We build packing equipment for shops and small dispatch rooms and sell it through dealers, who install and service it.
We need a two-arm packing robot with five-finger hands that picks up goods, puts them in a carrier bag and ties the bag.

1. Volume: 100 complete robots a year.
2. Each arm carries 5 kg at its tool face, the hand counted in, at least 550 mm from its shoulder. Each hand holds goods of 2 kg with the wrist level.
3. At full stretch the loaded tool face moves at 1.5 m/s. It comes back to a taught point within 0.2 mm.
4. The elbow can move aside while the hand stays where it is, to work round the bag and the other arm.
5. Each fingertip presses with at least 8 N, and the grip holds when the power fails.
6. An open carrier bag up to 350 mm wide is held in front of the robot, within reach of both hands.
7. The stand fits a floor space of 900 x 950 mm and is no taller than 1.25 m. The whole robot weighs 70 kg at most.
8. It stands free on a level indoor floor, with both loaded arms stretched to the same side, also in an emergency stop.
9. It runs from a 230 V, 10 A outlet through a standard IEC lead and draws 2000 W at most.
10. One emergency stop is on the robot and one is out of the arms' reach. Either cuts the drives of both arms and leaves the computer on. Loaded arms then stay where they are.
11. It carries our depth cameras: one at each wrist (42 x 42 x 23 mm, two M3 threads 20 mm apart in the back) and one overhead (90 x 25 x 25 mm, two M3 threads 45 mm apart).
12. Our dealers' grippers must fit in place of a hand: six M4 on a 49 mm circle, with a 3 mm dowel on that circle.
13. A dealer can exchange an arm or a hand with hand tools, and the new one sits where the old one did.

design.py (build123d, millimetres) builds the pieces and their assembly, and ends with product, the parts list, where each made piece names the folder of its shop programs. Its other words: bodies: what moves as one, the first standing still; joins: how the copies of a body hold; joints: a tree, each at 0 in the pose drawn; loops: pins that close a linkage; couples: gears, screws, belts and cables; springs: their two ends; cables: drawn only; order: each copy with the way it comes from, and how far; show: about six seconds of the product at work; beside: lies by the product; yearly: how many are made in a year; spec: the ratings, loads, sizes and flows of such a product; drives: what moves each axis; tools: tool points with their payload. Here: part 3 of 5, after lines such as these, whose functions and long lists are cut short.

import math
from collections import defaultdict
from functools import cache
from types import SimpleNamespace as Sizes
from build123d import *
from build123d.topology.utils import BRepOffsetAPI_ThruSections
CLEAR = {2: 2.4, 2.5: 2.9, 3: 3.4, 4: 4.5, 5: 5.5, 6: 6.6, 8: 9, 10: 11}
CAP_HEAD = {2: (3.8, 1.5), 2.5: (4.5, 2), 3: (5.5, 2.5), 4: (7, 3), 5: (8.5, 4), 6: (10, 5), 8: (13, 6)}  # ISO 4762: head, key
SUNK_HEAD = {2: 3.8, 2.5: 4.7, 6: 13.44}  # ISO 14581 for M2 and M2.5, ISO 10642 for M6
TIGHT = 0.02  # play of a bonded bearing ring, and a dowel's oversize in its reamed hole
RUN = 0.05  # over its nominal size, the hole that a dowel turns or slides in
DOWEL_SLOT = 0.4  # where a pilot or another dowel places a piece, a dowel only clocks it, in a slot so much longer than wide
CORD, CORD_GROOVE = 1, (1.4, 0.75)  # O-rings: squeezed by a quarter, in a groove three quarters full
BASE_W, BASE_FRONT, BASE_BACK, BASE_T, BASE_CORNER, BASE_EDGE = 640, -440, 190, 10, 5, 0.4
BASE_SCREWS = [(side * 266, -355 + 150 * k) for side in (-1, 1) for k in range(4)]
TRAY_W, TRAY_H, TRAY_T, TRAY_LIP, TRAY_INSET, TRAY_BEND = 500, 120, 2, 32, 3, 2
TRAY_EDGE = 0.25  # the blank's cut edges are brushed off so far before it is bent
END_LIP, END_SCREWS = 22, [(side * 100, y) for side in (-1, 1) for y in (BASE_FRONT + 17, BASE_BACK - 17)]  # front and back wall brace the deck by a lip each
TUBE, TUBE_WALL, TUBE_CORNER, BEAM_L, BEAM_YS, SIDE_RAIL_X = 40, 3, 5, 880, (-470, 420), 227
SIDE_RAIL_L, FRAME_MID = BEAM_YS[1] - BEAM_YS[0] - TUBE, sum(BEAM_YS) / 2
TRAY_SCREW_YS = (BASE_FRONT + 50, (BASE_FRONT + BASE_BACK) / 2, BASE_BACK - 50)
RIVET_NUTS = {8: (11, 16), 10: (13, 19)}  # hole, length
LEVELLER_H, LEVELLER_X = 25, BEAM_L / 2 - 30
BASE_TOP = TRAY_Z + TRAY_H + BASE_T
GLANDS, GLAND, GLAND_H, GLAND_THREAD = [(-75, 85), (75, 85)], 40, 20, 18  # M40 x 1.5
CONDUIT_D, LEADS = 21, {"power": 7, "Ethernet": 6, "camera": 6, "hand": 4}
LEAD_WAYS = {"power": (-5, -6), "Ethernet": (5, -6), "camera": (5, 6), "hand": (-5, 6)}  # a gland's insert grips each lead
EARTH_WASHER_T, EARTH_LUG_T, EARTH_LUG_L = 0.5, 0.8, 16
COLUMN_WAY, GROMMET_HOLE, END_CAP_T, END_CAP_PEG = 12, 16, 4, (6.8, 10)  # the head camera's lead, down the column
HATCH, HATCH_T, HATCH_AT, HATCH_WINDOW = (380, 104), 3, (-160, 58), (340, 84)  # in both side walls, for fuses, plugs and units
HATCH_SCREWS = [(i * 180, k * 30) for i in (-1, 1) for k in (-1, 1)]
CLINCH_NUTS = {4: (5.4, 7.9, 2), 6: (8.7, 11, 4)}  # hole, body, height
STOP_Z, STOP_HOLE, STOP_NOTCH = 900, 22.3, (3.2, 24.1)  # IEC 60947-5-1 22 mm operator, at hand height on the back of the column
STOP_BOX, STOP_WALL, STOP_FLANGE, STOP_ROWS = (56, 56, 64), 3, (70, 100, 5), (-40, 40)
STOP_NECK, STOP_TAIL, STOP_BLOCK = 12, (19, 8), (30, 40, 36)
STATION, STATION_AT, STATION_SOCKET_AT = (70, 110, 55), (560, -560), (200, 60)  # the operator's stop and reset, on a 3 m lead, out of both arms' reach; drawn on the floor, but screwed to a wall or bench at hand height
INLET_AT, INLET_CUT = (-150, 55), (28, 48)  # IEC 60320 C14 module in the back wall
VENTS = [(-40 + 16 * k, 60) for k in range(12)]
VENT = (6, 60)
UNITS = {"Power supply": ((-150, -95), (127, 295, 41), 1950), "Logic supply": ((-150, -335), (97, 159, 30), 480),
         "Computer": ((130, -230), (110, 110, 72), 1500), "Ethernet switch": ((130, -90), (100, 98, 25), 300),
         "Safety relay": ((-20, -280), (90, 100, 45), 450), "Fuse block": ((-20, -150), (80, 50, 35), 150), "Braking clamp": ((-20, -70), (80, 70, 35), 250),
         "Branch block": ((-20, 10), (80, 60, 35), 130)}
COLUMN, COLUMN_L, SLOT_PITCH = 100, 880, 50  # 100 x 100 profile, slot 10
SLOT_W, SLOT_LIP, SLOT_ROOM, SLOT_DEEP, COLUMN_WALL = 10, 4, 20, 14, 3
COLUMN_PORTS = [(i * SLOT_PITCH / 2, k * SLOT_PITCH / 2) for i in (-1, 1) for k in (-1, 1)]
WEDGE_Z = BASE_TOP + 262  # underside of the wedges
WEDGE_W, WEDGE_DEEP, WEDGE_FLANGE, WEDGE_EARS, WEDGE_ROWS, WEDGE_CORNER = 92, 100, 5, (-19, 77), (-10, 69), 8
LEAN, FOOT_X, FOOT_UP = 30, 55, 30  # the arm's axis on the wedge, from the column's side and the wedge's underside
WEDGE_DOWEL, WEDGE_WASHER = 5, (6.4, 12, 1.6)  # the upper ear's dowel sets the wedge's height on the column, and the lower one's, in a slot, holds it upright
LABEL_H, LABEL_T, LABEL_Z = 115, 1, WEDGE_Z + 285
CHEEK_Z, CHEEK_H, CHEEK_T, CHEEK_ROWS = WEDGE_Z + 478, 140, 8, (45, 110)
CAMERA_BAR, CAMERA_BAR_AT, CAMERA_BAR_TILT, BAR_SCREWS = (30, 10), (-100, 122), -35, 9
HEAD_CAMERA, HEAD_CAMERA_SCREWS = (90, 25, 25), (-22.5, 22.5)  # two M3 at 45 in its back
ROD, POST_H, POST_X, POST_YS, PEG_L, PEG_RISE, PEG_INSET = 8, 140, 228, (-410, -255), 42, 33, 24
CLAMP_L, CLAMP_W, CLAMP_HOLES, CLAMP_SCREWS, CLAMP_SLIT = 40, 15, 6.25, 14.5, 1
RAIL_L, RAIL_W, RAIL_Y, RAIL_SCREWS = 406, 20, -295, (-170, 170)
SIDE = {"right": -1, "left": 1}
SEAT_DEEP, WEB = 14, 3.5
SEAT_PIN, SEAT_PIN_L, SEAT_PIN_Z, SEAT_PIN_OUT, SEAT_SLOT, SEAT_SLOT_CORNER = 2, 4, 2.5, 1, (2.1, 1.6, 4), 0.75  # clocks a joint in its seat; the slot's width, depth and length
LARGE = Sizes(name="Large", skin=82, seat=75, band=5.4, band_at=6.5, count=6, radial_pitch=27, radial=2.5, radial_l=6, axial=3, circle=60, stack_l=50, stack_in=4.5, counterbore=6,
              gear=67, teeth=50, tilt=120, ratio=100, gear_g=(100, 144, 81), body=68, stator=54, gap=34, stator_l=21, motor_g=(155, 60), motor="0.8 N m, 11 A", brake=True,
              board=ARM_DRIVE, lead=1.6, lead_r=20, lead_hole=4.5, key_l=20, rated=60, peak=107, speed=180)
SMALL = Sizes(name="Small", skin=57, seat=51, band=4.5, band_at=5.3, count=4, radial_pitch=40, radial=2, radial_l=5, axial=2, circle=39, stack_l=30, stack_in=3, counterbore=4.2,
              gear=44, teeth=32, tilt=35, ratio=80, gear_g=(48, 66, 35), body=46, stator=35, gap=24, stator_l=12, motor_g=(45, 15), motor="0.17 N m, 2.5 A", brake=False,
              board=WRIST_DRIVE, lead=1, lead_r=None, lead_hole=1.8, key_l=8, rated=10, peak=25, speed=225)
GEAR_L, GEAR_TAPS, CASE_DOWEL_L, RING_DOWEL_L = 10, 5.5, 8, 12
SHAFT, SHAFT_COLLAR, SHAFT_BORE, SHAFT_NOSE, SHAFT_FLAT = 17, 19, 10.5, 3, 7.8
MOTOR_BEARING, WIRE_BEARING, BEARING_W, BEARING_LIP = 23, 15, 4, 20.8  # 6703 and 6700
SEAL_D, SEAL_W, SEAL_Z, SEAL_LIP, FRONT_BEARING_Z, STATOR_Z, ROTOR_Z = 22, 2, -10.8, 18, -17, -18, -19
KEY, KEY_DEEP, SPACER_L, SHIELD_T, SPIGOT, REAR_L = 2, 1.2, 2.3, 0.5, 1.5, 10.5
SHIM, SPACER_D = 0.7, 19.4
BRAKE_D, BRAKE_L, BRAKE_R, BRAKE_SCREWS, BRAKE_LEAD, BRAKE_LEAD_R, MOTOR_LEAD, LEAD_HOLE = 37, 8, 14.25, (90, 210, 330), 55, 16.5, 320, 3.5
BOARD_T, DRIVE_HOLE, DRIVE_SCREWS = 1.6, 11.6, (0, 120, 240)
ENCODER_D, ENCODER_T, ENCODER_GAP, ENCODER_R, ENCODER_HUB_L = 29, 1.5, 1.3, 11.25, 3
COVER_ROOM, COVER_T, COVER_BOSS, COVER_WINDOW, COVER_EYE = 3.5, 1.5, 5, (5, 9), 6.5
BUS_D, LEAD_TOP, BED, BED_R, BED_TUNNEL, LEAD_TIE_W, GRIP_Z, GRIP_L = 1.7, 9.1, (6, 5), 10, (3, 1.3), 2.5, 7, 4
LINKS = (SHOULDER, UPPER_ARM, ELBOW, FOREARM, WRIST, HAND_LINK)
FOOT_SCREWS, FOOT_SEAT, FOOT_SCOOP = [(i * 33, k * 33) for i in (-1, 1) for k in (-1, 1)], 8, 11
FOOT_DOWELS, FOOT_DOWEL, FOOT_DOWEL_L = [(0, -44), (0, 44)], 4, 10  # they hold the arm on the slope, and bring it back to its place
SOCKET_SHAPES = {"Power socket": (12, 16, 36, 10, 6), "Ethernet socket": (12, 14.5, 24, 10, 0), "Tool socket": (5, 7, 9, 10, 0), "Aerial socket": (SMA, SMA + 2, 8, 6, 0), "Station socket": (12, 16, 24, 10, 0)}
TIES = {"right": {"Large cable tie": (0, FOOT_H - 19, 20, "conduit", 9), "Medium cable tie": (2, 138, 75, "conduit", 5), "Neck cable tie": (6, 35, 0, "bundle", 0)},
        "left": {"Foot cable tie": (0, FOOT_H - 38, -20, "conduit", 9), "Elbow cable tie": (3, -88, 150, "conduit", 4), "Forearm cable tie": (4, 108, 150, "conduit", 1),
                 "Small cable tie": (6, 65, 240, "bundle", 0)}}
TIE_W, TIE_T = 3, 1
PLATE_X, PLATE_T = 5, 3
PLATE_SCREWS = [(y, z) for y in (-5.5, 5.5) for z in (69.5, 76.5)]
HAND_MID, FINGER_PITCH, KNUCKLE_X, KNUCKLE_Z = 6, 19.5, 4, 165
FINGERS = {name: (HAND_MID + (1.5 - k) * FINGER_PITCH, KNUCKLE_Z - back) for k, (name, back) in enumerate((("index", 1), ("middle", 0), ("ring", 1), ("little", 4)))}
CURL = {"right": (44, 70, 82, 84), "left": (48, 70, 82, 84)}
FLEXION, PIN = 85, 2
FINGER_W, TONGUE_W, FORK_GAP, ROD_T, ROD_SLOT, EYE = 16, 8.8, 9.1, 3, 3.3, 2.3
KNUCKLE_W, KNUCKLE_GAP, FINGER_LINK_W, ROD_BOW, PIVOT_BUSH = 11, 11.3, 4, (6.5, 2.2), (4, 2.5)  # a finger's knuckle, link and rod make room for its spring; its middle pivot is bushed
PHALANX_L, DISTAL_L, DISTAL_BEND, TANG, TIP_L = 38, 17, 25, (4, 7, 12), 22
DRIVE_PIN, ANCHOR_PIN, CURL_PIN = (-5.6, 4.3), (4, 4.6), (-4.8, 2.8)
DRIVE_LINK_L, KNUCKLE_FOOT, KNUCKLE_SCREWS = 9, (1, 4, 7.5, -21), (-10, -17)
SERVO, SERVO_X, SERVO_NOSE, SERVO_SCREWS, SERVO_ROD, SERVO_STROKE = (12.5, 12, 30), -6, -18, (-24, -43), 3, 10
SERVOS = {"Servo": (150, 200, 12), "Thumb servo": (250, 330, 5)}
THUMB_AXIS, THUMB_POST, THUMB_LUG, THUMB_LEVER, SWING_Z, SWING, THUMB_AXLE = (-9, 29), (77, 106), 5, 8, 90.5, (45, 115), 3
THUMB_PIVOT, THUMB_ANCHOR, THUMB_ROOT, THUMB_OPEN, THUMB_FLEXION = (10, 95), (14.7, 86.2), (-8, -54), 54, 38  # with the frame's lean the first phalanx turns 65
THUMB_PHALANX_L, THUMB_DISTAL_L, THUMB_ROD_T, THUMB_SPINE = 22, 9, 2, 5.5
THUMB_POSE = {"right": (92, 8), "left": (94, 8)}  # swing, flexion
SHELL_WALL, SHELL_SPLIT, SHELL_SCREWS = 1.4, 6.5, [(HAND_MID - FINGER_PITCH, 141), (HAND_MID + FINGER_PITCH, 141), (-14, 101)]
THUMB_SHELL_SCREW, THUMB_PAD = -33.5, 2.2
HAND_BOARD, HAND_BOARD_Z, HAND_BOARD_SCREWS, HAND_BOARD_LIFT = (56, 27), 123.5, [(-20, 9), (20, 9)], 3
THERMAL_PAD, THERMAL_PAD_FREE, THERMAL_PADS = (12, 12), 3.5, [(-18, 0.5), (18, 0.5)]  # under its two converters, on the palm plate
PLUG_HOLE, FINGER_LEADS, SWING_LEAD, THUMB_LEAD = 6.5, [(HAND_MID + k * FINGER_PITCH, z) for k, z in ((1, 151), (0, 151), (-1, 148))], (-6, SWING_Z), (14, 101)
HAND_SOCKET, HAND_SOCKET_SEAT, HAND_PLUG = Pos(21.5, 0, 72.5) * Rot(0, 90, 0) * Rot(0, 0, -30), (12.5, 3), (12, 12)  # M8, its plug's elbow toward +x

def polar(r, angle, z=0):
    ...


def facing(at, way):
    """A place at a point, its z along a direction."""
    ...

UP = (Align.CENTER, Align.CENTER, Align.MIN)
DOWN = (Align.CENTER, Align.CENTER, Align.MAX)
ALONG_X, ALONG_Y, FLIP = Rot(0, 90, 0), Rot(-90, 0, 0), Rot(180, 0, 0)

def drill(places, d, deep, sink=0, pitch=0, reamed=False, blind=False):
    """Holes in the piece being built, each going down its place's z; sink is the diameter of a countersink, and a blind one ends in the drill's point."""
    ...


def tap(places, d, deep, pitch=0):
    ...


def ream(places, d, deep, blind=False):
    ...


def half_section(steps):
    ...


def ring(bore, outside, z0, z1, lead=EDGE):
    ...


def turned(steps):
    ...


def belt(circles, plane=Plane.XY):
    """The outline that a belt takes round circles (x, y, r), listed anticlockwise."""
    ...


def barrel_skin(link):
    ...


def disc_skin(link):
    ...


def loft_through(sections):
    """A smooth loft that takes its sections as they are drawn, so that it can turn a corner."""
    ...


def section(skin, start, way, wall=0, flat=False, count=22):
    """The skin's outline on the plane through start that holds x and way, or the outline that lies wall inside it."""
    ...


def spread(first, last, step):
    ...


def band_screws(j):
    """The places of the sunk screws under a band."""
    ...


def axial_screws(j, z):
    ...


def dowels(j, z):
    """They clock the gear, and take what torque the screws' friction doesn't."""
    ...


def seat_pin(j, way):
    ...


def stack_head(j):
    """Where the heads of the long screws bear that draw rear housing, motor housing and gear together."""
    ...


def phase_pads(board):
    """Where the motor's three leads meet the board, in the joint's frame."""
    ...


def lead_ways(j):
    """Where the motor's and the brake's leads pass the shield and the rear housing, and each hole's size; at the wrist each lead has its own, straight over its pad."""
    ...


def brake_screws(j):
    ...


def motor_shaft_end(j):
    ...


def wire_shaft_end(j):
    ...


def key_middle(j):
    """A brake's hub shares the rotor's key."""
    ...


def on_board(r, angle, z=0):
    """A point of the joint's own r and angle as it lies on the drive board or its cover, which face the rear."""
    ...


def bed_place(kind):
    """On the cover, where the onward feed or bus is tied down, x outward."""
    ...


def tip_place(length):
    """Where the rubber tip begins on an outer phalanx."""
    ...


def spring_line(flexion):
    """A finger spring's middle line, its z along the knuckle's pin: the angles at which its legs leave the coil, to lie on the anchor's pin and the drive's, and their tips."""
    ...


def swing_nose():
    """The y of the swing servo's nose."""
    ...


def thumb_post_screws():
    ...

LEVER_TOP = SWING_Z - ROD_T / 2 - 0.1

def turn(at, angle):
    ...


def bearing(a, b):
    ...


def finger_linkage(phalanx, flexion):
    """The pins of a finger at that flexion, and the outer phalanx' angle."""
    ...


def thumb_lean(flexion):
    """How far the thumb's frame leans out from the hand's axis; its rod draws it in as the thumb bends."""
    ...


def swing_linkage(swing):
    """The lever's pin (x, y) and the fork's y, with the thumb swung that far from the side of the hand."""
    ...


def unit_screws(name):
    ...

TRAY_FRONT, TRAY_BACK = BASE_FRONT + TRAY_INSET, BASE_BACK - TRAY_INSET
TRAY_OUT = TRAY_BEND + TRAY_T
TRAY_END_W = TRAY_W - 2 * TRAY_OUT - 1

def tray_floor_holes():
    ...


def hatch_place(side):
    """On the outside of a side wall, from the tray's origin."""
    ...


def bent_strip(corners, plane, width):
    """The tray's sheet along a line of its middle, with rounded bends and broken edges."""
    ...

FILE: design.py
def wall_openings(back):
    """The vents and the holes for inlet and socket, as a sketch of the back or the front wall, its y upward."""
    with BuildSketch() as sketch:
        with Locations(*VENTS):
            SlotOverall(VENT[1], VENT[0], rotation=90)
        if back:
            with Locations(INLET_AT):
                Rectangle(*INLET_CUT)
        else:
            with Locations(STATION_SOCKET_AT):
                Circle(SOCKET_SHAPES["Station socket"][0] / 2 + 0.15)
    return sketch.sketch


def make_tray():
    """The base box: a floor and four walls, each with a lip that the deck is screwed to"""
    w, mid, top = TRAY_W / 2, TRAY_T / 2, TRAY_H - TRAY_T / 2
    with BuildPart() as part:
        sides = [(-w - TRAY_LIP, top), (mid - w, top), (mid - w, mid), (w - mid, mid), (w - mid, top), (w + TRAY_LIP, top)]
        add(bent_strip(sides, Plane.XZ.offset(-(TRAY_FRONT + TRAY_BACK) / 2), TRAY_BACK - TRAY_FRONT - 2 * TRAY_OUT))
        ends = [(TRAY_FRONT + END_LIP, top), (TRAY_FRONT + mid, top), (TRAY_FRONT + mid, mid), (TRAY_BACK - mid, mid), (TRAY_BACK - mid, top), (TRAY_BACK - END_LIP, top)]
        add(bent_strip(ends, Plane.YZ, TRAY_END_W))
        for x, y, d in tray_floor_holes():
            drill([Pos(x, y, TRAY_T)], d, TRAY_T)
        drill([Pos(x, y, TRAY_H) for x, y in BASE_SCREWS], CLEAR[6], TRAY_T)
        drill([Pos(x, y, TRAY_H) for x, y in END_SCREWS], CLINCH_NUTS[6][0], TRAY_T)
        for y in (TRAY_BACK, TRAY_FRONT + TRAY_T):
            extrude(Plane.XZ.offset(-y) * wall_openings(y == TRAY_BACK), TRAY_T, dir=(0, -1, 0), mode=Mode.SUBTRACT)
        for side in (-1, 1):
            with BuildSketch(Plane(hatch_place(side))):
                RectangleRounded(*HATCH_WINDOW, 8)
            extrude(amount=-TRAY_T, mode=Mode.SUBTRACT)
            drill([hatch_place(side) * Pos(at) for at in HATCH_SCREWS], CLINCH_NUTS[4][0], TRAY_T)
        openings = [wire for face in part.faces() for wire in face.inner_wires() if wire.bounding_box().size.Z > VENT[1] - TRAY_EDGE]  # vents and hatch windows
        chamfer([edge for wire in openings for edge in wire.edges()], TRAY_EDGE)
    return part.part


def make_frame_tube(length, thread, holes):
    """Along x, with the sunk holes of its rivet nuts in its top"""
    hole = RIVET_NUTS[thread][0]
    with BuildPart() as part:
        with BuildSketch(Plane.YZ):
            RectangleRounded(TUBE, TUBE, TUBE_CORNER)
            RectangleRounded(TUBE - 2 * TUBE_WALL, TUBE - 2 * TUBE_WALL, TUBE_CORNER - TUBE_WALL, mode=Mode.SUBTRACT)
        extrude(amount=length / 2, both=True)
        drill([Pos(x, 0, TUBE / 2) for x in holes], hole, TUBE_WALL, hole + 1)
    return part.part


def make_cross_beam():
    return make_frame_tube(BEAM_L, 10, (-LEVELLER_X, LEVELLER_X))


def make_side_rail():
    return make_frame_tube(SIDE_RAIL_L, 8, [y - FRAME_MID for y in TRAY_SCREW_YS])


def make_hatch():
    with BuildPart() as part:
        with BuildSketch():
            RectangleRounded(*HATCH, 6)
        extrude(amount=HATCH_T)
        drill([Pos(*at, HATCH_T) for at in HATCH_SCREWS], CLEAR[4] + 0.5, HATCH_T)
    return part.part


def column_section():
    """The extrusion's outline and its voids, as corner lists."""
    half, mouth, room = COLUMN / 2, SLOT_W / 2, SLOT_ROOM / 2
    slot = [(-mouth, 0), (-mouth, SLOT_LIP), (-room, SLOT_LIP), (-room, 2 * SLOT_LIP), (-mouth, SLOT_DEEP), (mouth, SLOT_DEEP), (room, 2 * SLOT_LIP), (room, SLOT_LIP), (mouth, SLOT_LIP), (mouth, 0)]
    corner = [tuple(Vector(half - 2, 2 - half) + polar(2, angle))[:2] for angle in (-90, -60, -30, 0)]
    face = [(centre + x, depth - half) for centre in (-SLOT_PITCH / 2, SLOT_PITCH / 2) for x, depth in slot] + corner
    inner, web = half - COLUMN_WALL, SLOT_PITCH / 2 - room - COLUMN_WALL
    arm = [(-18, -22), (-18, -33), (-web, -40), (-web, -inner), (web, -inner), (web, -40), (18, -33), (18, -22)]
    pocket = [(inner, inner), (38, inner), (38, 41), (32, 34), (34, 32), (41, 38), (inner, 38)]
    quarters = (0, 90, 180, 270)
    return [turn(p, a) for a in quarters for p in face], [[turn(p, a) for a in quarters for p in arm]] + [[turn(p, a) for p in pocket] for a in quarters]


def column_side(side, z):
    return Rot(0, 0, {"left": 0, "back": 90, "right": 180}[side]) * Pos(COLUMN / 2, 0, z)


def make_column():
    outline, voids = column_section()
    with BuildPart() as part:
        with BuildSketch():
            Polygon(*outline, align=None)
            for void in voids:
                Polygon(*void, align=None, mode=Mode.SUBTRACT)
        extrude(amount=COLUMN_L)
        tap([Pos(x, y) * FLIP for x, y in COLUMN_PORTS], 8, 25)
        drill([Pos(x, y, COLUMN_L) for x, y in COLUMN_PORTS], END_CAP_PEG[0], END_CAP_PEG[1] + 2, blind=True)
        ream([column_side(side, WEDGE_Z - BASE_TOP) * hole for side in SIDE for hole in wedge_dowels(0)], WEDGE_DOWEL, COLUMN_WALL)
        drill([Pos(0, 0, -BASE_TOP) * STOP_SEAT], PLUG_HOLE, COLUMN_WALL)  # for the stop button's lead
    return part.part


def make_end_cap():
    """Over the column's sawn top, on four barbed pegs"""
    d, long = END_CAP_PEG
    with BuildPart() as part:
        with BuildSketch():
            RectangleRounded(COLUMN, COLUMN, 2)
            Circle(COLUMN_WAY / 2, mode=Mode.SUBTRACT)
        extrude(amount=END_CAP_T)
        fillet(part.faces().sort_by(Axis.Z)[-1].edges(), 1.5)
        with Locations(*COLUMN_PORTS):
            add(turned([(0, 0), (d - 0.4, 0, 0), (d - 0.4, 3 - long), (d + 0.1, 3 - long, 0), (d + 0.1, 2 - long), (d - 1, -long), (0, -long)]))
    return part.part


ARM_SEAT = Pos(FOOT_X, 0, FOOT_UP) * Rot(0, LEAN, 0)


def wedge_outline():
    slope = lambda x: (x, FOOT_UP + (FOOT_X - x) * math.tan(math.radians(LEAN)))
    return [(0, WEDGE_EARS[0]), (WEDGE_FLANGE, WEDGE_EARS[0]), (WEDGE_FLANGE, 0), (WEDGE_W, 0), slope(WEDGE_W), slope(WEDGE_FLANGE), (WEDGE_FLANGE, WEDGE_EARS[1]), (0, WEDGE_EARS[1])]


def slot_screws(rows, x):
    """Places on a plate that lies on the column's side."""
    return [Pos(x, y * SLOT_PITCH / 2, z) * ALONG_X for z in rows for y in (-1, 1)]


def wedge_dowels(x):
    return [Pos(x, 0, z) * ALONG_X for z in WEDGE_ROWS]

def make_wedge():
    with BuildPart() as part:
        with BuildSketch(Plane.XZ):
            Polygon(*wedge_outline(), align=None)
        extrude(amount=WEDGE_DEEP / 2, both=True)
        ears = part.edges().filter_by(Axis.X).group_by(Axis.Z)
        fillet(ears[0] + ears[-1] + part.edges().filter_by(Axis.Z).group_by(Axis.X)[-1], WEDGE_CORNER)
        drill(slot_screws(WEDGE_ROWS, WEDGE_FLANGE), CLEAR[6], WEDGE_FLANGE)
        tap([ARM_SEAT * Pos(x, y) for x, y in FOOT_SCREWS], 5, 11)
        lower, upper = wedge_dowels(WEDGE_FLANGE)
        ream([upper], WEDGE_DOWEL + RUN, WEDGE_FLANGE)
        with BuildSketch(Plane(lower)):
            SlotCenterToCenter(DOWEL_SLOT, WEDGE_DOWEL + RUN)
        extrude(amount=-WEDGE_FLANGE, mode=Mode.SUBTRACT)
        ream([ARM_SEAT * Pos(at) for at in FOOT_DOWELS], FOOT_DOWEL, FOOT_DOWEL_L / 2 + 1, blind=True)
    return part.part


def make_label():
    with BuildPart() as part:
        Box(COLUMN, LABEL_H, LABEL_T, align=UP)
    return part.part


BAR_PLACE = Pos(*CAMERA_BAR_AT) * Rot(0, 0, CAMERA_BAR_TILT)


def make_cheek():
    """Flat, its x the rig's y and its y upward."""
    half = COLUMN / 2
    with BuildPart() as part:
        extrude(belt([(6 - half, 6, 6), (half - 6, 6, 6), (half - 6, CHEEK_H - 6, 6), (*CAMERA_BAR_AT, 18)]), CHEEK_T)
        drill([Pos(way * SLOT_PITCH / 2, y, CHEEK_T) for y in CHEEK_ROWS for way in (-1, 1)], CLEAR[6], CHEEK_T)
        drill([BAR_PLACE * Pos(way * BAR_SCREWS, 0, CHEEK_T) for way in (-1, 1)], CLEAR[4], CHEEK_T)
    return part.part


def make_camera_bar():
    """Between the cheeks, along z"""
    with BuildPart() as part:
        Box(*CAMERA_BAR, COLUMN)
        tap([end * Pos(way * BAR_SCREWS, 0, COLUMN / 2) for end in (Pos(), FLIP) for way in (-1, 1)], 4, 11)
        drill([Pos(0, CAMERA_BAR[1] / 2, z) * ALONG_Y for z in HEAD_CAMERA_SCREWS], CLEAR[3], CAMERA_BAR[1])
    return part.part


def make_head_camera():
    """From its back, which has two M3 at 45"""
    with BuildPart() as part:
        with BuildSketch():
            SlotOverall(*HEAD_CAMERA[:2])
        extrude(amount=HEAD_CAMERA[2])
        drill([Pos(x, 0) * FLIP for x in HEAD_CAMERA_SCREWS], 3, 5)
        drill([Pos(x, 0, HEAD_CAMERA[2]) for x in (-32, -17, 3, 33)], 8, 0.5)
    return part.part


def rod_steps(length):
    return [(0, length), (ROD, length, 0.6), (ROD, 0, 0.6), (0, 0)]


def make_plain_rod(length):
    return turned(rod_steps(length))


def make_post():
    with BuildPart() as part:
        revolve(half_section(rod_steps(POST_H)), Axis.Z)
        tap([FLIP], 4, 13)
    return part.part


def make_clamp():
    """Cross clamp for two rods at right angles, each in a slit eye with its own screw."""
    half = CLAMP_W / 2
    with BuildPart() as part:
        Box(CLAMP_L, CLAMP_W, CLAMP_W)
        for end in CLAMP_ENDS:
            ream([end * Pos(-CLAMP_HOLES, 0, half)], ROD, CLAMP_W)
            with Locations(end * Pos(-CLAMP_HOLES, 0, 0)):
                Box(CLAMP_L, CLAMP_SLIT, CLAMP_W, align=(Align.MAX, Align.CENTER, Align.CENTER), mode=Mode.SUBTRACT)
            drill([end * CLAMP_SCREW], CLEAR[4], half - CLAMP_SLIT / 2)
            tap([end * CLAMP_SCREW * Pos(0, 0, -half - CLAMP_SLIT / 2)], 4, half - CLAMP_SLIT / 2)
    return part.part


CLAMP_ENDS = (Pos(), Rot(0, 0, 180) * Rot(-90, 0, 0))
CLAMP_SCREW = Pos(-CLAMP_SCREWS, CLAMP_W / 2, 0) * ALONG_Y


def make_rail():
    """The bar that the open bag lies over."""
    with BuildPart() as part:
        Box(RAIL_L, RAIL_W, RAIL_W, align=UP)
        tap([Pos(x, 0) * FLIP for x in RAIL_SCREWS], 6, 14)
    return part.part


# ================================================================ standard parts
@cache
def make_cap_screw(d, length):
    head, key = CAP_HEAD[d]
    with BuildPart() as part:
        revolve(half_section([(0, d), (head, d, d / 10), (head, 0, 0), (d, 0), (d, -length, d / 8), (0, -length)]), Axis.Z)
        with BuildSketch(Plane.XY.offset(d)):
            RegularPolygon(key / 2, 6, major_radius=False)
        extrude(amount=-0.55 * d, mode=Mode.SUBTRACT)
    return part.part


@cache
def make_sunk_screw(d, length):
    head = SUNK_HEAD[d]
    with BuildPart() as part:
        revolve(half_section([(0, 0), (head, 0, 0), (d, (d - head) / 2), (d, -length, d / 10), (0, -length)]), Axis.Z)
        with BuildSketch():
            RegularPolygon(d / 3, 6, major_radius=False)
        extrude(amount=-0.42 * d, mode=Mode.SUBTRACT)
    return part.part


def make_tapping_screw(length):
    return turned([(0, 1.8), (2.8, 1.8), (4.2, 1.05), (4.2, 0, 0), (2.2, 0), (2.2, 1.8 - length), (0.4, -length), (0, -length)])


def make_dowel(d, length):
    return turned([(0, length), (d + TIGHT, length, d / 10), (d + TIGHT, 0, d / 10), (0, 0)])


def make_headed_pin(length):
    """Its grooved end stands proud."""
    return turned([(0, 0.8), (3.6, 0.8, 0.2), (3.6, 0, 0), (PIN, 0), (PIN, 2.8 - length), (PIN + 3 * TIGHT, 2.5 - length), (PIN + 3 * TIGHT, -length, 0.2), (0, -length)])


def make_board_spacer():
    return turned(ring(2.2, 4, 0, HAND_BOARD_LIFT, 0))


def make_thermal_pad():
    with BuildPart() as part:
        Box(*THERMAL_PAD, HAND_BOARD_LIFT, align=UP)
    return part.part


def make_nut(d, flats, high):
    with BuildPart() as part:
        with BuildSketch():
            RegularPolygon(flats / 2, 6, major_radius=False)
            Circle(d / 2, mode=Mode.SUBTRACT)
        extrude(amount=high)
    return part.part


def make_clinch_nut(d):
    hole, body, high = CLINCH_NUTS[d]
    return turned([(d, high, 0), (body, high, 0), (body, 0, 0), (hole, 0), (hole, -0.9, 0), (d, -0.9, 0)])


def make_rivet_nut(d):
    """With a sunk head; its bulge behind the wall is left off"""
    hole, long = RIVET_NUTS[d]
    return turned([(d, 0, 0), (hole + 1, 0, 0), (hole + TIGHT, -0.5), (hole + TIGHT, -long), (d, -long, 0)])


def make_tube_plug():
    inside = TUBE - 2 * TUBE_WALL + 2 * TIGHT
    with BuildPart() as part:
        with BuildSketch():
            RectangleRounded(TUBE, TUBE, TUBE_CORNER)
        extrude(amount=4)
        with BuildSketch():
            RectangleRounded(inside, inside, TUBE_CORNER - TUBE_WALL)
            Rectangle(inside - 4, inside - 4, mode=Mode.SUBTRACT)
        extrude(amount=-11)
    return part.part


def make_washer(bore, outside, thick):
    return turned(ring(bore, outside, 0, thick, 0))


def make_lock_washer():
    return turned(ring(4.3, 8, 0, EARTH_WASHER_T, 0))


def make_earth_lug():
    """A ring terminal with its crimped sleeve along +x."""
    with BuildPart() as part:
        extrude(belt([(0, 0, 4), (9, -2, 0), (9, 2, 0)]), EARTH_LUG_T)
        with Locations(Pos(7, 0, 2) * ALONG_X):
            Cylinder(2.1, EARTH_LUG_L - 7, align=UP)
        drill([Pos(0, 0, EARTH_LUG_T)], 4.3, EARTH_LUG_T)
    return part.part


def make_slot_nut():
    """From the column's face; x runs along the slot."""
    with BuildPart() as part:
        with Locations((0, 0, -SLOT_LIP)):
            Box(18, SLOT_ROOM - 1, SLOT_LIP - 0.2, align=DOWN)
            Box(18, SLOT_W - 0.4, SLOT_LIP - 1, align=UP)
        drill([Pos()], 6, SLOT_DEEP)
    return part.part


def make_leveller():
    return turned([(0, LEVELLER_H + 16), (10, LEVELLER_H + 16, 1), (10, 11), (18, 11), (50, 5), (50, 0, 1), (0, 0)])


def make_unit(name):
    with BuildPart() as part:
        Box(*UNITS[name][1], align=UP)
        fillet(part.edges().filter_by(Axis.Z), 3)
        drill([Pos(x, y) * FLIP for x, y in unit_screws(name)], 4, 6)
    return part.part


def make_inlet():
    with BuildPart() as part:
        Box(INLET_CUT[0] + 4, INLET_CUT[1] + 4, 3, align=UP)
        Box(INLET_CUT[0] - 0.2, INLET_CUT[1] - 0.2, 28, align=DOWN)
        with Locations((0, 0, -TRAY_T)):  # catches
            Box(INLET_CUT[0] + 0.8, 8, 3, align=DOWN)
        with Locations((0, -11, 3)):
            Box(24, 17, 16, align=DOWN, mode=Mode.SUBTRACT)
        with Locations((0, 12, 3)):
            Box(19, 13, 3, align=UP)
    return part.part


MUSHROOM = [(0, 32), (28, 31), (40, 26), (40, 20), (20, 20), (20, 10), (30, 10, 1), (30, 0, 0)]


def make_stop_button():
    """The operator, with the lug that keeps it from turning."""
    tail, long = STOP_TAIL
    with BuildPart() as part:
        revolve(half_section([*MUSHROOM, (22, 0), (22, -STOP_NECK), (tail, -STOP_NECK), (tail, -STOP_NECK - long), (0, -STOP_NECK - long)]), Axis.Z)
        Box(STOP_NOTCH[0] - 0.2, STOP_NOTCH[1] - STOP_HOLE / 2 - 0.2, STOP_WALL - 0.2, align=(Align.CENTER, Align.MIN, Align.MAX))
    return part.part


def make_stop_block():
    """From the face that goes over the operator's tail."""
    with BuildPart() as part:
        Box(*STOP_BLOCK, align=DOWN)
        fillet(part.edges().filter_by(Axis.Z), 2)
        drill([Pos()], STOP_TAIL[0] - 2 * TIGHT, STOP_TAIL[1] + 0.5)
    return part.part


def make_stop_box():
    """From the column's face, which closes its open back; y upward."""
    (wide, high, deep), (flange_w, flange_h, thick) = STOP_BOX, STOP_FLANGE
    with BuildPart() as part:
        with BuildSketch():
            RectangleRounded(flange_w, flange_h, 6)
        extrude(amount=thick)
        with BuildSketch():
            RectangleRounded(wide, high, 6)
        extrude(amount=deep)
        with BuildSketch():
            RectangleRounded(wide - 2 * STOP_WALL, high - 2 * STOP_WALL, 3)
        extrude(amount=deep - STOP_WALL, mode=Mode.SUBTRACT)
        with BuildSketch(Plane.XY.offset(deep)):
            Circle(STOP_HOLE / 2)
            Rectangle(STOP_NOTCH[0], STOP_NOTCH[1] - STOP_HOLE / 2, align=(Align.CENTER, Align.MIN))
        extrude(amount=-STOP_WALL, mode=Mode.SUBTRACT)
        drill([Pos(way * SLOT_PITCH / 2, y, thick) for y in STOP_ROWS for way in (-1, 1)], CLEAR[6], thick)
    return part.part


def make_station():
    """The stop station's case, with its reset button."""
    with BuildPart() as part:
        with BuildSketch():
            RectangleRounded(*STATION[:2], 6)
        extrude(amount=STATION[2])
        fillet(part.faces().sort_by(Axis.Z)[-1].edges(), 3)
        with Locations((0, STATION[1] / 4, STATION[2])):
            add(turned([(0, 8), (22, 8, 1), (22, 6), (29, 6, 1), (29, 0, 0), (0, 0)]))
    return part.part


def make_station_button():
    return turned([*MUSHROOM, (0, 0)])


def make_grommet():
    return turned([(COLUMN_WAY, 2, 1), (GROMMET_HOLE + 6, 2, 1), (GROMMET_HOLE + 6, 0, 0), (GROMMET_HOLE, 0), (GROMMET_HOLE, -BASE_T), (GROMMET_HOLE + 1.5, -BASE_T, 0), (GROMMET_HOLE, -BASE_T - 2), (COLUMN_WAY, -BASE_T - 2, 0.5)])


def make_gland():
    """It splits, to take leads that have their plugs on."""
    with BuildPart() as part:
        revolve(half_section([(0, GLAND_H), (GLAND + 4, GLAND_H, 3), (GLAND + 4, 5), (GLAND + 6, 5), (GLAND + 6, 0, 0), (GLAND, 0), (GLAND, -GLAND_THREAD), (GLAND - 6, -GLAND_THREAD), (GLAND - 6, 5), (0, 5)]), Axis.Z)
        for name, at in LEAD_WAYS.items():
            drill([Pos(*at, GLAND_H)], LEADS[name] + 0.2, GLAND_H)
    return part.part


def make_cable_tie(side, name):
    """In its link's frame: one tie drawn tight round the link, and a second through it and round the conduit or the leads."""
    k, z, lock, run, first = TIES[side][name]
    a, b = (Vector(corner[1:]) for corner in ROUTES[side][run][first:first + 2])
    eye, bore = facing((a + b) / 2, b - a), CONDUIT_D + 0.4 if run == "conduit" else LEADS["camera"] + LEADS["hand"] + 0.4
    skin = (disc_skin, barrel_skin)[k % 2](LINKS[k - 1]) if k else lambda x, y, z: math.hypot(x, y) - LARGE.skin / 2
    outline = lambda gap, dz: section(skin, Vector(0, -60, z + dz), Vector(0, 1, 0), -gap, flat=True)
    outside, inside = (loft_through([outline(gap, dz) for dz in spread(-half, half, TIE_W / 2)]) for gap, half in ((0.15 + TIE_T, TIE_W / 2), (0.15, 2 * TIE_W)))
    band = outline(0.15 + TIE_T / 2, 0)
    foot = min((band @ (n / 180) for n in range(180)), key=lambda at: (at - eye.position).length)
    rim = min(((eye * Pos(polar((bore + TIE_T) / 2, angle))).position for angle in range(0, 360, 2)), key=lambda at: (at - foot).length)
    head = min((band @ (n / 180) for n in range(180)), key=lambda at: (at - band.center() - polar(100, lock)).length)
    with BuildPart() as part:
        add(outside)
        with Locations(Pos(head) * Rot(0, 0, lock), Plane(2 * eye.position - rim, x_dir=eye.position - rim, z_dir=b - a).location):
            Box(4, 5, TIE_W + 2, align=(Align.MIN, Align.CENTER, Align.CENTER))
            Box(14, TIE_T, TIE_W - 0.4, align=(Align.MIN, Align.CENTER, Align.CENTER))
        with Locations(facing(foot, rim - foot)):
            Box(2 * TIE_T, 2 * TIE_T, (rim - foot).length + 0.3, align=UP)
        add(turned(ring(bore, bore + 2 * TIE_T, -TIE_W / 2, TIE_W / 2, 0)).moved(eye))
        add(inside, mode=Mode.SUBTRACT)
    return part.part


# ================================================================ the rig put together
PLACES, BODIES = defaultdict(list), defaultdict(list, frame=[])
JOINS, AXLES, LOOPS, COUPLES, SPRINGS, DRIVES, TOOLS, CABLES, ORDER = [], [], [], [], [], [], [], [], []
ABOVE, BELOW = (0, 0, 1), (0, 0, -1)


def point(place, at=(0, 0, 0)):
    return [round(v, 4) for v in (place * Pos(at)).position]


def direction(place, way=ABOVE):
    return [round(v, 6) for v in (place * Pos(way)).position - place.position]


def new_copy(piece, body, place, join=None):
    """One more copy of a piece on a body; join is the copy that holds it, and how."""
    PLACES[piece].append(place)
    name = f"{piece}-{len(PLACES[piece])}"
    BODIES[body].append(name)
    if join:
        JOINS.append([name, *join])
    return name


def bring(steps, names, place, way, travel):
    steps.append({"put": list(names), "from": direction(place, way), "travel": travel})
    return names


def by_path(names, place, *moves):
    """A step whose way out is several straight moves."""
    return {"put": names, "path": [direction(place, move) for move in moves]}


def fit(steps, piece, body, place, way=ABOVE, travel=20, join=None):
    """A copy and the step that brings it, from a way of its own."""
    return bring(steps, [new_copy(piece, body, place, join)], place, way, travel)[0]


def fit_all(steps, piece, body, places, travel, join=None, way=ABOVE):
    """Screws and the like; those that come from one side share a step."""
    sides = defaultdict(list)
    for place in places:
        sides[tuple(round(v, 3) for v in direction(place, way))].append(place)
    for side in sides.values():
        bring(steps, [new_copy(piece, body, place, join) for place in side], side[0], way, travel)


def fit_group(steps, name, inner, place, way, travel):
    steps.append({"group": name, "steps": inner})
    bring(steps, ["@" + name], place, way, travel)


def cap_screws(steps, d, length, body, places):
    fit_all(steps, f"Cap screw M{d}x{length}", body, places, length + 1)


def hinge(name, on, moves, place, way=ABOVE, span=None, kind="hinge"):
    AXLES.append({"name": name, "type": kind, "on": on, "moves": moves, "at": point(place), "axis": direction(place, way), **({"range": [round(v, 2) for v in span]} if span else {})})


def leg(body, place, *corners):
    return [(body, (place * Pos(corner)).position) for corner in corners]


def bends(d, corners, smooth=False):
    """The stations of a cable along a line of corners (body, point), each rounded to 3.3 diameters, or as widely as there is room."""
    points = [p for _, p in corners]
    ways = [(b - a).normalized() for a, b in zip(points, points[1:])]
    wanted = [0, *(1 if smooth else 3.3 * d * math.tan(math.radians(a.get_angle(b)) / 2) for a, b in zip(ways, ways[1:])), 0]
    room = [(b - a).length * (0.5 if smooth and u and v else 1 / (u + v or 1)) for a, b, u, v in zip(points, points[1:], wanted, wanted[1:])]
    stations = [(corners[0][0], points[0], ways[0])]
    for k, (body, p) in enumerate(corners[1:], 1):
        run = wanted[k] * min(room[k - 1:k + 1] + [1] * (not smooth))
        for station in [(body, p - ways[k - 1] * run, ways[k - 1])] + [(body, p + way * run, way) for way in ways[k:k + 1]]:
            if (station[1] - stations[-1][1]).length > 0.4 * d:
                stations.append(station)
    return stations


def cable(d, finish, stations):
    CABLES.append({"d": d, "finish": finish, "through": [[body, [round(v, 2) for v in p], [round(v, 4) for v in way]] for body, p, way in stations]})


def lead(d, finish, corners, smooth=False, then=()):
    """A cable; then: the corners of its way on, from its last one."""
    cable(d, finish, bends(d, corners, smooth) + (bends(d, then)[1:] if then else []))


# ---------------------------------------------------------------- one joint
def fit_bearing(steps, size, outer, seat, inner, place, way, travel):
    """outer and inner: the body that each ring is on. Retaining compound holds the outer ring in its seat, as such thin rings bear no press; the inner slides on its shaft, so the joint comes apart."""
    bring(steps, [new_copy(f"Bearing {size} outer ring", outer, place, (seat, "glue")), new_copy(f"Bearing {size} inner ring", inner, place)], place, way, travel)


def fit_seat_pin(steps, j, way, body, place, holder):
    fit(steps, f"Pin {SEAT_PIN}x{SEAT_PIN_L}", body, place * seat_pin(j, way) * Pos(0, 0, SEAT_PIN_OUT - SEAT_PIN_L), ABOVE, SEAT_PIN_L, (holder, "press"))


def build_joint(name, j, fixed, output, at, out, rolls):
    """The steps that make a joint at a place, whose output lies at another."""
    rotor, size, steps, end, long = f"{name} rotor", j.name, [], motor_shaft_end(j), SEAT_DEEP - wire_shaft_end(j)
    housing = fit(steps, f"{size} motor housing", fixed, at)
    fit_seat_pin(steps, j, -1, fixed, at, housing)
    fit(steps, "Shaft seal", fixed, at * Pos(0, 0, SEAL_Z), BELOW, 45, (housing, "press"))  # by its O-ring, between a lip and the front bearing
    fit_bearing(steps, 6703, fixed, housing, rotor, at * Pos(0, 0, FRONT_BEARING_Z), BELOW, 40)
    stator = fit(steps, f"{size} stator", fixed, at, BELOW, 37, (housing, "glue"))

    spindle = []
    shaft = fit(spindle, f"{size} motor shaft", rotor, at)
    fit(spindle, f"{size} key", rotor, at * Pos(SHAFT / 2 - KEY_DEEP, 0, key_middle(j)), (1, 0, 0), 4, (shaft, "press"))  # tight in a P9 keyway, and drawn line to line
    magnets = fit(spindle, f"{size} rotor", rotor, at, BELOW, 42)
    fit_group(steps, f"{name} spindle", spindle, at, BELOW, 57)
    if j.brake:
        on_shield = at * Pos(0, 0, j.face + SHIELD_T)
        bring(steps, [new_copy("Brake body", fixed, on_shield), new_copy("Brake hub", rotor, on_shield), new_copy("Brake disc", rotor, on_shield)], at, BELOW, 22)
    back, face = [], at * Pos(0, 0, j.face)
    fit(steps, "Rotor spacer", rotor, face * Pos(0, 0, SHIM), BELOW, 14)
    fit(steps, "Motor shim", rotor, face, BELOW, 12)

    rear = fit(back, f"{size} rear housing", fixed, face)
    fit_bearing(back, 6703, fixed, rear, rotor, face * Pos(0, 0, -BEARING_W), ABOVE, 6)
    for way, hole in lead_ways(j):
        fit(back, {LEAD_HOLE: "Lead bush", LARGE.lead_hole: "Wide lead bush", SMALL.lead_hole: "Lead sleeve"}[hole], fixed, face * Pos(way), ABOVE, 12, (rear, "press"))
    fit(back, f"{size} shield", fixed, face, ABOVE, 3, (rear, "glue"))
    fit_group(steps, f"{name} rear", back, at, BELOW, 12)
    cap_screws(steps, 2, 8, fixed, [face * Pos(hole + Vector(0, 0, -BEARING_W - 1)) * FLIP for hole in brake_screws(j)])

    gear = []
    fit_all(steps, f"Pin {j.axial}x{CASE_DOWEL_L}", fixed, [at * place for place in dowels(j, -GEAR_L - CASE_DOWEL_L / 2)], 16, (housing, "press"))
    _, gear_ring, wave = bring(gear, [new_copy(f"{size} gear case", fixed, at), new_copy(f"{size} gear ring", output, out), new_copy(f"{size} wave generator", rotor, at)], at, ABOVE, 16)
    fit(gear, f"{size} O-ring", fixed, at * Pos(0, 0, CORD / 2 - GEAR_L), BELOW, 4)
    fit_group(steps, f"{name} gear", gear, at, ABOVE, 16)
    JOINS.append([wave, shaft, "glue"])  # against the nose, in the weak compound; the wire shaft's collar stands 0.3 before its bearing
    cap_screws(steps, j.axial, j.stack_l, fixed, [at * place * FLIP for place in axial_screws(j, stack_head(j))])
    fit_bearing(steps, 6700, rotor, wave, output, at * Pos(0, 0, GEAR_L - 1 - BEARING_W), ABOVE, 7)
    fit(steps, f"{size} O-ring", output, out * Pos(0, 0, GEAR_L - CORD / 2), ABOVE, 4)

    nose = []
    flange = fit(nose, f"{size} output flange", output, out)
    fit_all(nose, f"Pin {j.axial}x{RING_DOWEL_L}", output, [out * place for place in dowels(j, GEAR_L - GEAR_TAPS + 0.5)], 12, (flange, "press"))
    if rolls:
        fit_seat_pin(nose, j, 1, output, out, flange)
    wire_shaft = fit(nose, f"{size} wire shaft", output, out, BELOW, 16, (flange, "glue"))
    fit_group(steps, f"{name} output", nose, at, ABOVE, long)
    if rolls:
        cap_screws(steps, j.axial, 8, output, [out * place for place in axial_screws(j, SEAT_DEEP)])
    fit_bearing(steps, 6700, rotor, shaft, output, at * Pos(0, 0, end), BELOW, 12)
    fit(steps, "Motor shim", rotor, face * Pos(0, 0, -BEARING_W - SHIM), BELOW, 14)
    fit(steps, "Motor magnet", rotor, at * Pos(0, 0, end), BELOW, 12, (shaft, "glue"))

    board = at * Pos(0, 0, j.rear) * FLIP
    fit(steps, j.board.name, fixed, board, ABOVE, 7)
    fit(steps, "Output shim", output, out * Pos(0, 0, wire_shaft_end(j) + ENCODER_T + ENCODER_HUB_L), BELOW, 8)
    fit(steps, "Output magnet", output, out * Pos(0, 0, wire_shaft_end(j)), BELOW, 7, (wire_shaft, "glue"))
    cover = fit(steps, j.board.cover, fixed, board * Pos(0, 0, BOARD_T), ABOVE, 8)
    cap_screws(steps, 2, 10, fixed, [board * Pos(on_board(j.board.screw_r, angle, BOARD_T + COVER_ROOM + COVER_T)) for angle in DRIVE_SCREWS])
    for kind in ("power", "bus"):
        steps.append({"put": [new_copy("Lead tie", fixed, board * Pos(0, 0, BOARD_T) * bed_place(kind), (cover, "tie"))], "in_place": "tied"})
    fit(steps, j.board.grip, output, out * Pos(0, 0, GRIP_Z), ABOVE, 9, (wire_shaft, "press"))

    for way, colour, pad in zip((-1, 0, 1), ("yellow", "green", "blue"), phase_pads(j.board)):
        through = polar(j.lead_r, MOTOR_LEAD) + polar(0.58 * j.lead, MOTOR_LEAD + 120 * way) if j.lead_r else pad
        lead(j.lead, f"{colour} plastic", leg(fixed, at, *(xy + Vector(0, 0, z) for xy, z in ((through, j.stator_end), (through, j.face - BEARING_W - 2), (pad, j.rear)))))
    for way in (-1, 1) * j.brake:
        lead(0.8, "black plastic", leg(fixed, at * Pos(polar(BRAKE_LEAD_R + 0.8 * way, BRAKE_LEAD)), (0, 0, j.face + SHIELD_T), (0, 0, j.rear)))
    COUPLES.append({"follows": rotor, "drive": name, "ratio": j.ratio + 1, "between": [wave, gear_ring], "unit": True})  # one more, as the flexible gear stands
    DRIVES.append({"joint": name, "by": [stator, magnets], "rated": j.rated, "peak": j.peak, "speed": j.speed, "brake": j.brake})
    return steps


def close_seat(steps, j, body, place):
    """The sunk screws round a seat, and the rubber band that hides them."""
    fit_all(steps, f"Sunk screw M{j.radial}x{j.radial_l}", body, [place * hole * Pos(0, 0, -0.05) for hole in band_screws(j)], j.radial_l + 1)
    steps.append({"put": [new_copy(f"{j.name} band", body, place * Pos(0, 0, -j.band_at))], "in_place": "opened"})  # a closed ring, stretched over the link


# ---------------------------------------------------------------- hand
def handed(place, side):
    """A place on the left hand as it lies on this one."""
    if side == "left":
        return place
    plane, mirrored = Plane(place), lambda v: (v.X, -v.Y, v.Z)
    return Plane(mirrored(plane.origin), x_dir=mirrored(plane.x_dir), z_dir=mirrored(plane.z_dir)).location


def on_finger(at, angle=0):
    """The place of a pivot (x, z), turned by a flexion."""
    return Pos(at[0], 0, at[1]) * Rot(0, -angle, 0)


def rod_place(a, b, y=0, thick=ROD_T):
    """A flat rod from one pin (x, z) to another."""
    return Pos(a[0], y + thick / 2, a[1]) * Rot(0, -bearing(a, b), 0) * Rot(90, 0, 0)


def fit_pin(steps, length, body, place, holder, way=ABOVE):
    """A dowel through the middle of a place, along its z."""
    fit(steps, f"Pin {PIN}x{length}", body, place * Pos(0, 0, -length / 2), way, length + 4, (holder, "press"))


def build_servo(name, body, case, fork, link, here, kind="Servo", link_piece="Drive link"):
    """A servo with its drive link pinned on; case, fork and link are their places."""
    unit = []
    pair = bring(unit, [new_copy(f"{kind} case", body, here(case)), new_copy(f"{kind} rod", f"{name} plunger", here(fork))], here(case), ABOVE, 10)
    fit(unit, link_piece, f"{name} link", here(link), (1, 0, 0), 8)
    fit_pin(unit, 6, f"{name} plunger", here(fork * ALONG_Y), pair[1])
    DRIVES.append({"joint": name, "by": pair, **dict(zip(("rated", "peak", "speed"), SERVOS[kind])), "brake": True})
    return unit


def build_digit(name, body, knuckle, lengths, flexion, most, here, lugs, kind):
    """The steps that pin two phalanges and their coupling rod together, and those that pin them to their lugs."""
    steps, (inner, outer) = [], lengths
    pins, near, far, rod = finger_linkage(inner, flexion), f"{name} phalanx", f"{name} tip", f"{name} rod"
    first, second, sideways = knuckle * on_finger((0, 0), flexion), knuckle * on_finger(pins.middle, pins.outer), (0, -1, 0)
    distal = fit(steps, f"{kind} outer phalanx", far, here(second))
    fit(steps, f"{kind} tip", far, here(second * tip_place(outer)), ABOVE, 14, (distal, "glue"))
    for way in (-1, 1) * (kind == "Finger"):
        fit(steps, "Pivot bush", far, here(second * Rot(90 * way, 0, 0) * Pos(0, 0, TONGUE_W / 2 - PIVOT_BUSH[1])), ABOVE, 4, (distal, "press"))
    fit(steps, f"{kind} coupling rod", rod, here(knuckle) * rod_place(ANCHOR_PIN, pins.curl), (-1, 0, 0), 8)
    fit_pin(steps, 8, far, here(knuckle * on_finger(pins.curl) * ALONG_Y), distal)
    phalanx, threaded = new_copy(f"{kind} phalanx", near, here(first)), kind == "Finger"
    if threaded:
        bring(steps, [phalanx], here(knuckle * rod_place(ANCHOR_PIN, pins.curl)), (-1, 0, 0), inner + 8)
        fit_pin(steps, FINGER_W, near, here(second * ALONG_Y), phalanx)

    def pin_on(order):
        fit_group(order, name, steps, *((here(knuckle), (-0.5, 0, 0.87)) if threaded else (here(first), ABOVE)), 14)
        fit_pin(order, 10 if threaded else 8, body, here(knuckle * on_finger(ANCHOR_PIN) * ALONG_Y), lugs)
        if not threaded:
            bring(order, [phalanx], here(first), (-1, 0, 0), 16)
            fit_pin(order, FINGER_W, near, here(second * ALONG_Y), phalanx)
        fit_pin(order, FINGER_W, near, here(knuckle * ALONG_Y), phalanx)

    hinge(f"{name} knuckle", body, near, here(knuckle), sideways)
    hinge(f"{name} middle", near, far, here(second), sideways)
    hinge(f"{name} rod", body, rod, here(knuckle * on_finger(ANCHOR_PIN)), sideways)
    hinge(f"{name} link", near, f"{name} link", here(knuckle * on_finger(pins.drive)), sideways)
    hinge(name, body, f"{name} plunger", here(knuckle * on_finger(pins.fork)), BELOW, [pins.fork[1] - finger_linkage(inner, end).fork[1] for end in (0, most)], "slide")
    for pair, at in (([rod, far], pins.curl), ([f"{name} link", f"{name} plunger"], pins.fork)):
        LOOPS.append({"between": pair, "at": point(here(knuckle * on_finger(at))), "axis": direction(here(knuckle), sideways)})
    return pins, phalanx, pin_on


def build_finger(steps, name, hand, knuckle, flexion, here):
    finger = []
    lugs = fit(finger, "Knuckle", hand, here(knuckle))
    coil, wound = here(knuckle) * Rot(90, 0, 0), []
    fit(wound, "Spring arbor", hand, coil)
    spring = fit(wound, f"Finger spring {flexion}", hand, coil, ABOVE, 10)
    fit_group(finger, f"{name} spring", wound, coil, (0, 1, 0), 12)
    SPRINGS.append({"copy": spring, **{end: [body, point(coil, tip)] for end, body, tip in zip(("from", "to"), (hand, f"{name} phalanx"), spring_line(flexion)[2])}})
    pins, phalanx, pin_on = build_digit(name, hand, knuckle, (PHALANX_L, DISTAL_L), flexion, FLEXION, here, lugs, "Finger")
    pin_on(finger)
    unit = build_servo(name, hand, knuckle * Pos(SERVO_X, 0, SERVO_NOSE), knuckle * on_finger(pins.fork), knuckle * rod_place(pins.fork, pins.drive), here, link_piece="Finger link")
    fit_group(finger, f"{name} servo", unit, here(knuckle), (-1, 0, -1), 14)
    fit_pin(finger, FINGER_W, f"{name} phalanx", here(knuckle * on_finger(pins.drive) * ALONG_Y), phalanx)
    fit_group(steps, f"{name} finger", finger, here(knuckle), ABOVE, 55)
    cap_screws(steps, 2, 6, hand, [here(knuckle * Pos(KNUCKLE_FOOT[2], 0, z) * ALONG_X) for z in KNUCKLE_SCREWS] + [here(knuckle * Pos(KNUCKLE_FOOT[1], 0, z) * ALONG_X) for z in SERVO_SCREWS])


def thumb_places(side):
    swing, flexion = THUMB_POSE[side]
    base = Pos(*THUMB_AXIS) * Rot(0, 0, 90 + swing)
    return base, base * on_finger(THUMB_PIVOT, -thumb_lean(flexion)) * Pos(-THUMB_ROOT[0], 0, -THUMB_ROOT[1])

def build_thumb(steps, side, hand, here):
    name, (swing, flexion), (base, knuckle) = f"{side} thumb", THUMB_POSE[side], thumb_places(side)
    frame, hub, stay, swinger, sideways = f"{name} frame", f"{name} base", f"{name} stay", f"{name} swing", (0, -1, 0)
    whole, ((x, y), fork_y) = [], swing_linkage(swing)
    swivel = fit(whole, "Thumb base", hub, here(base))
    fit_pin(whole, 6, hub, here(Pos(x, y, LEVER_TOP)), swivel)
    post = fit(whole, "Thumb post", hand, here(Pos(*THUMB_AXIS)), (1, 0, 0), 20)
    fit(whole, f"Pin {THUMB_AXLE}x28", hand, here(Pos(*THUMB_AXIS, THUMB_POST[0] + 0.5)), BELOW, 32, (post, "press"))
    spine = fit(whole, "Thumb frame", frame, here(knuckle), ABOVE, 14)
    fit_pin(whole, FINGER_W, hub, here(base * on_finger(THUMB_PIVOT) * ALONG_Y), swivel)
    pins, phalanx, pin_on = build_digit(name, frame, knuckle, (THUMB_PHALANX_L, THUMB_DISTAL_L), flexion, THUMB_FLEXION, here, spine, "Thumb")
    unit = build_servo(name, frame, knuckle * Pos(SERVO_X, 0, SERVO_NOSE), knuckle * on_finger(pins.fork), knuckle * rod_place(pins.fork, pins.drive), here, "Thumb servo")
    fit_group(whole, f"{name} servo", unit, here(knuckle), (-1, 0, 0.5), 14)
    cap_screws(whole, 2, 8, frame, [here(knuckle * Pos(THUMB_SPINE, 0, z) * ALONG_X) for z in SERVO_SCREWS])
    drive_pin, outside = (base.inverse() * knuckle * on_finger(pins.drive)).position, FINGER_W / 2 + 0.1
    fit(whole, "Thumb stay", stay, here(base * rod_place(THUMB_ANCHOR, (drive_pin.X, drive_pin.Z), outside + THUMB_ROD_T / 2, THUMB_ROD_T)), (1, 0, 0), 60)
    head = Pos(0, outside + THUMB_ROD_T + 0.1, 0) * ALONG_Y
    fit(whole, "Short headed pin", hub, here(base * on_finger(THUMB_ANCHOR) * head), ABOVE, 8, (swivel, "press"))
    fit(whole, "Thumb shell", frame, here(knuckle), ABOVE, 72)
    cap_screws(whole, 2, 8, frame, [here(knuckle * Pos(THUMB_SPINE + THUMB_PAD + 1.6, 0, THUMB_SHELL_SCREW) * ALONG_X)])
    pin_on(whole)
    fit(whole, "Long headed pin", f"{name} phalanx", here(knuckle * on_finger(pins.drive) * head), ABOVE, 20, (phalanx, "press"))
    fit_group(steps, f"{name} whole", whole, here(Pos()), (-1, 0, 0), 20)
    cap_screws(steps, 2, 8, hand, [here(Pos(PLATE_X + PLATE_T, THUMB_AXIS[1], z) * ALONG_X) for z in thumb_post_screws()])

    row = Pos(KNUCKLE_X + SERVO_X, 0, SWING_Z)
    link = row * Pos(0, fork_y, -ROD_T / 2) * Rot(0, 0, bearing((row.position.X, fork_y), (x, y)))
    unit = build_servo(swinger, hand, row * Pos(0, swing_nose(), 0) * ALONG_Y, row * Pos(0, fork_y, 0) * ALONG_Y, link, here)
    steps += [{"group": f"{swinger} servo", "steps": unit}, by_path([f"@{swinger} servo"], here(Pos()), (0, 0, 3.5), (0, -20 * SIDE[side], 0), (-20, 0, 0))]
    cap_screws(steps, 2, 6, hand, [here(Pos(PLATE_X + PLATE_T, swing_nose() + z - SERVO_NOSE, SWING_Z) * ALONG_X) for z in SERVO_SCREWS])

    hinge(f"{name} base", hand, hub, here(base))
    hinge(f"{name} root", hub, frame, here(base * on_finger(THUMB_PIVOT)), sideways)
    hinge(f"{name} stay", hub, stay, here(base * on_finger(THUMB_ANCHOR)), sideways)
    hinge(f"{swinger} link", hub, f"{swinger} link", here(Pos(x, y, SWING_Z)))
    hinge(swinger, hand, f"{swinger} plunger", here(row * Pos(0, fork_y, 0) * ALONG_Y), ABOVE, [swing_linkage(end)[1] - fork_y for end in SWING], "slide")
    LOOPS.append({"between": [stay, f"{name} phalanx"], "at": point(here(knuckle * on_finger(pins.drive))), "axis": direction(here(knuckle), sideways)})
    LOOPS.append({"between": [f"{swinger} link", f"{swinger} plunger"], "at": point(here(row * Pos(0, fork_y, 0))), "axis": direction(here(row))})


def build_hand(side, hand, tool):
    steps, here, Side = [], lambda place: tool * handed(place, side), side.title()
    fit(steps, "Wrist stub", hand, tool)
    plate = tool * Plane((PLATE_X + PLATE_T / 2, 0, 0), x_dir=(0, SIDE[side], 0), z_dir=(SIDE[side], 0, 0)).location * Pos(0, 0, -PLATE_T / 2)
    palm = fit(steps, "Palm plate", hand, plate, (0, 0, SIDE[side]), 10)
    fit_all(steps, "Short lead bush", hand, [here(Pos(PLATE_X + PLATE_T, y, z) * ALONG_X) for y, z in (*FINGER_LEADS, SWING_LEAD, THUMB_LEAD)], 5, (palm, "press"))
    cap_screws(steps, 2.5, 8, hand, [here(Pos(PLATE_X + PLATE_T, y, z) * ALONG_X) for y, z in PLATE_SCREWS])
    build_thumb(steps, side, hand, here)
    steps.append(by_path([new_copy(f"{Side} palm shell", hand, tool)], tool, (-25, 0, 0), (0, -70 * SIDE[side], 0)))
    for (finger, (y, z)), flexion in zip(FINGERS.items(), CURL[side]):
        build_finger(steps, f"{side} {finger}", hand, Pos(KNUCKLE_X, y, z), flexion, here)
    board = tool * Plane((PLATE_X + PLATE_T + HAND_BOARD_LIFT, SIDE[side] * HAND_MID, HAND_BOARD_Z), x_dir=(0, 1, 0), z_dir=(1, 0, 0)).location
    fit_all(steps, "Board spacer", hand, [board * Pos(x, y, -HAND_BOARD_LIFT) for x, y in HAND_BOARD_SCREWS], 6)
    fit_all(steps, "Thermal pad", hand, [board * Pos(x, y, -HAND_BOARD_LIFT) for x, y in THERMAL_PADS], 6, (palm, "glue"))
    fit(steps, "Hand board", hand, board, ABOVE, 8)
    cap_screws(steps, 2, 8, hand, [board * Pos(x, y, BOARD_T) for x, y in HAND_BOARD_SCREWS])
    back, socket = [], here(HAND_SOCKET)
    fit(back, f"{Side} back shell", hand, tool)
    fit(back, "Hand socket", hand, socket, ABOVE, 9)
    fit(back, "Hand socket nut", hand, socket * Pos(0, 0, -HAND_SOCKET_SEAT[1]) * FLIP, ABOVE, 6)
    fit_group(steps, f"{side} back", back, tool, (1, 0, 0), 25)
    for y, z in SHELL_SCREWS:  # between the fingers; the one under the thumb comes in from the side
        screw = new_copy("Tapping screw", hand, here(Pos(PLATE_X - 4, y, z) * Rot(0, -90, 0)))
        steps.append(by_path([screw], tool, *([(-29, 0, 0), (0, 45 * SIDE[side], 0)] if y > HAND_MID else [(-70, 0, 0)])))
    return steps
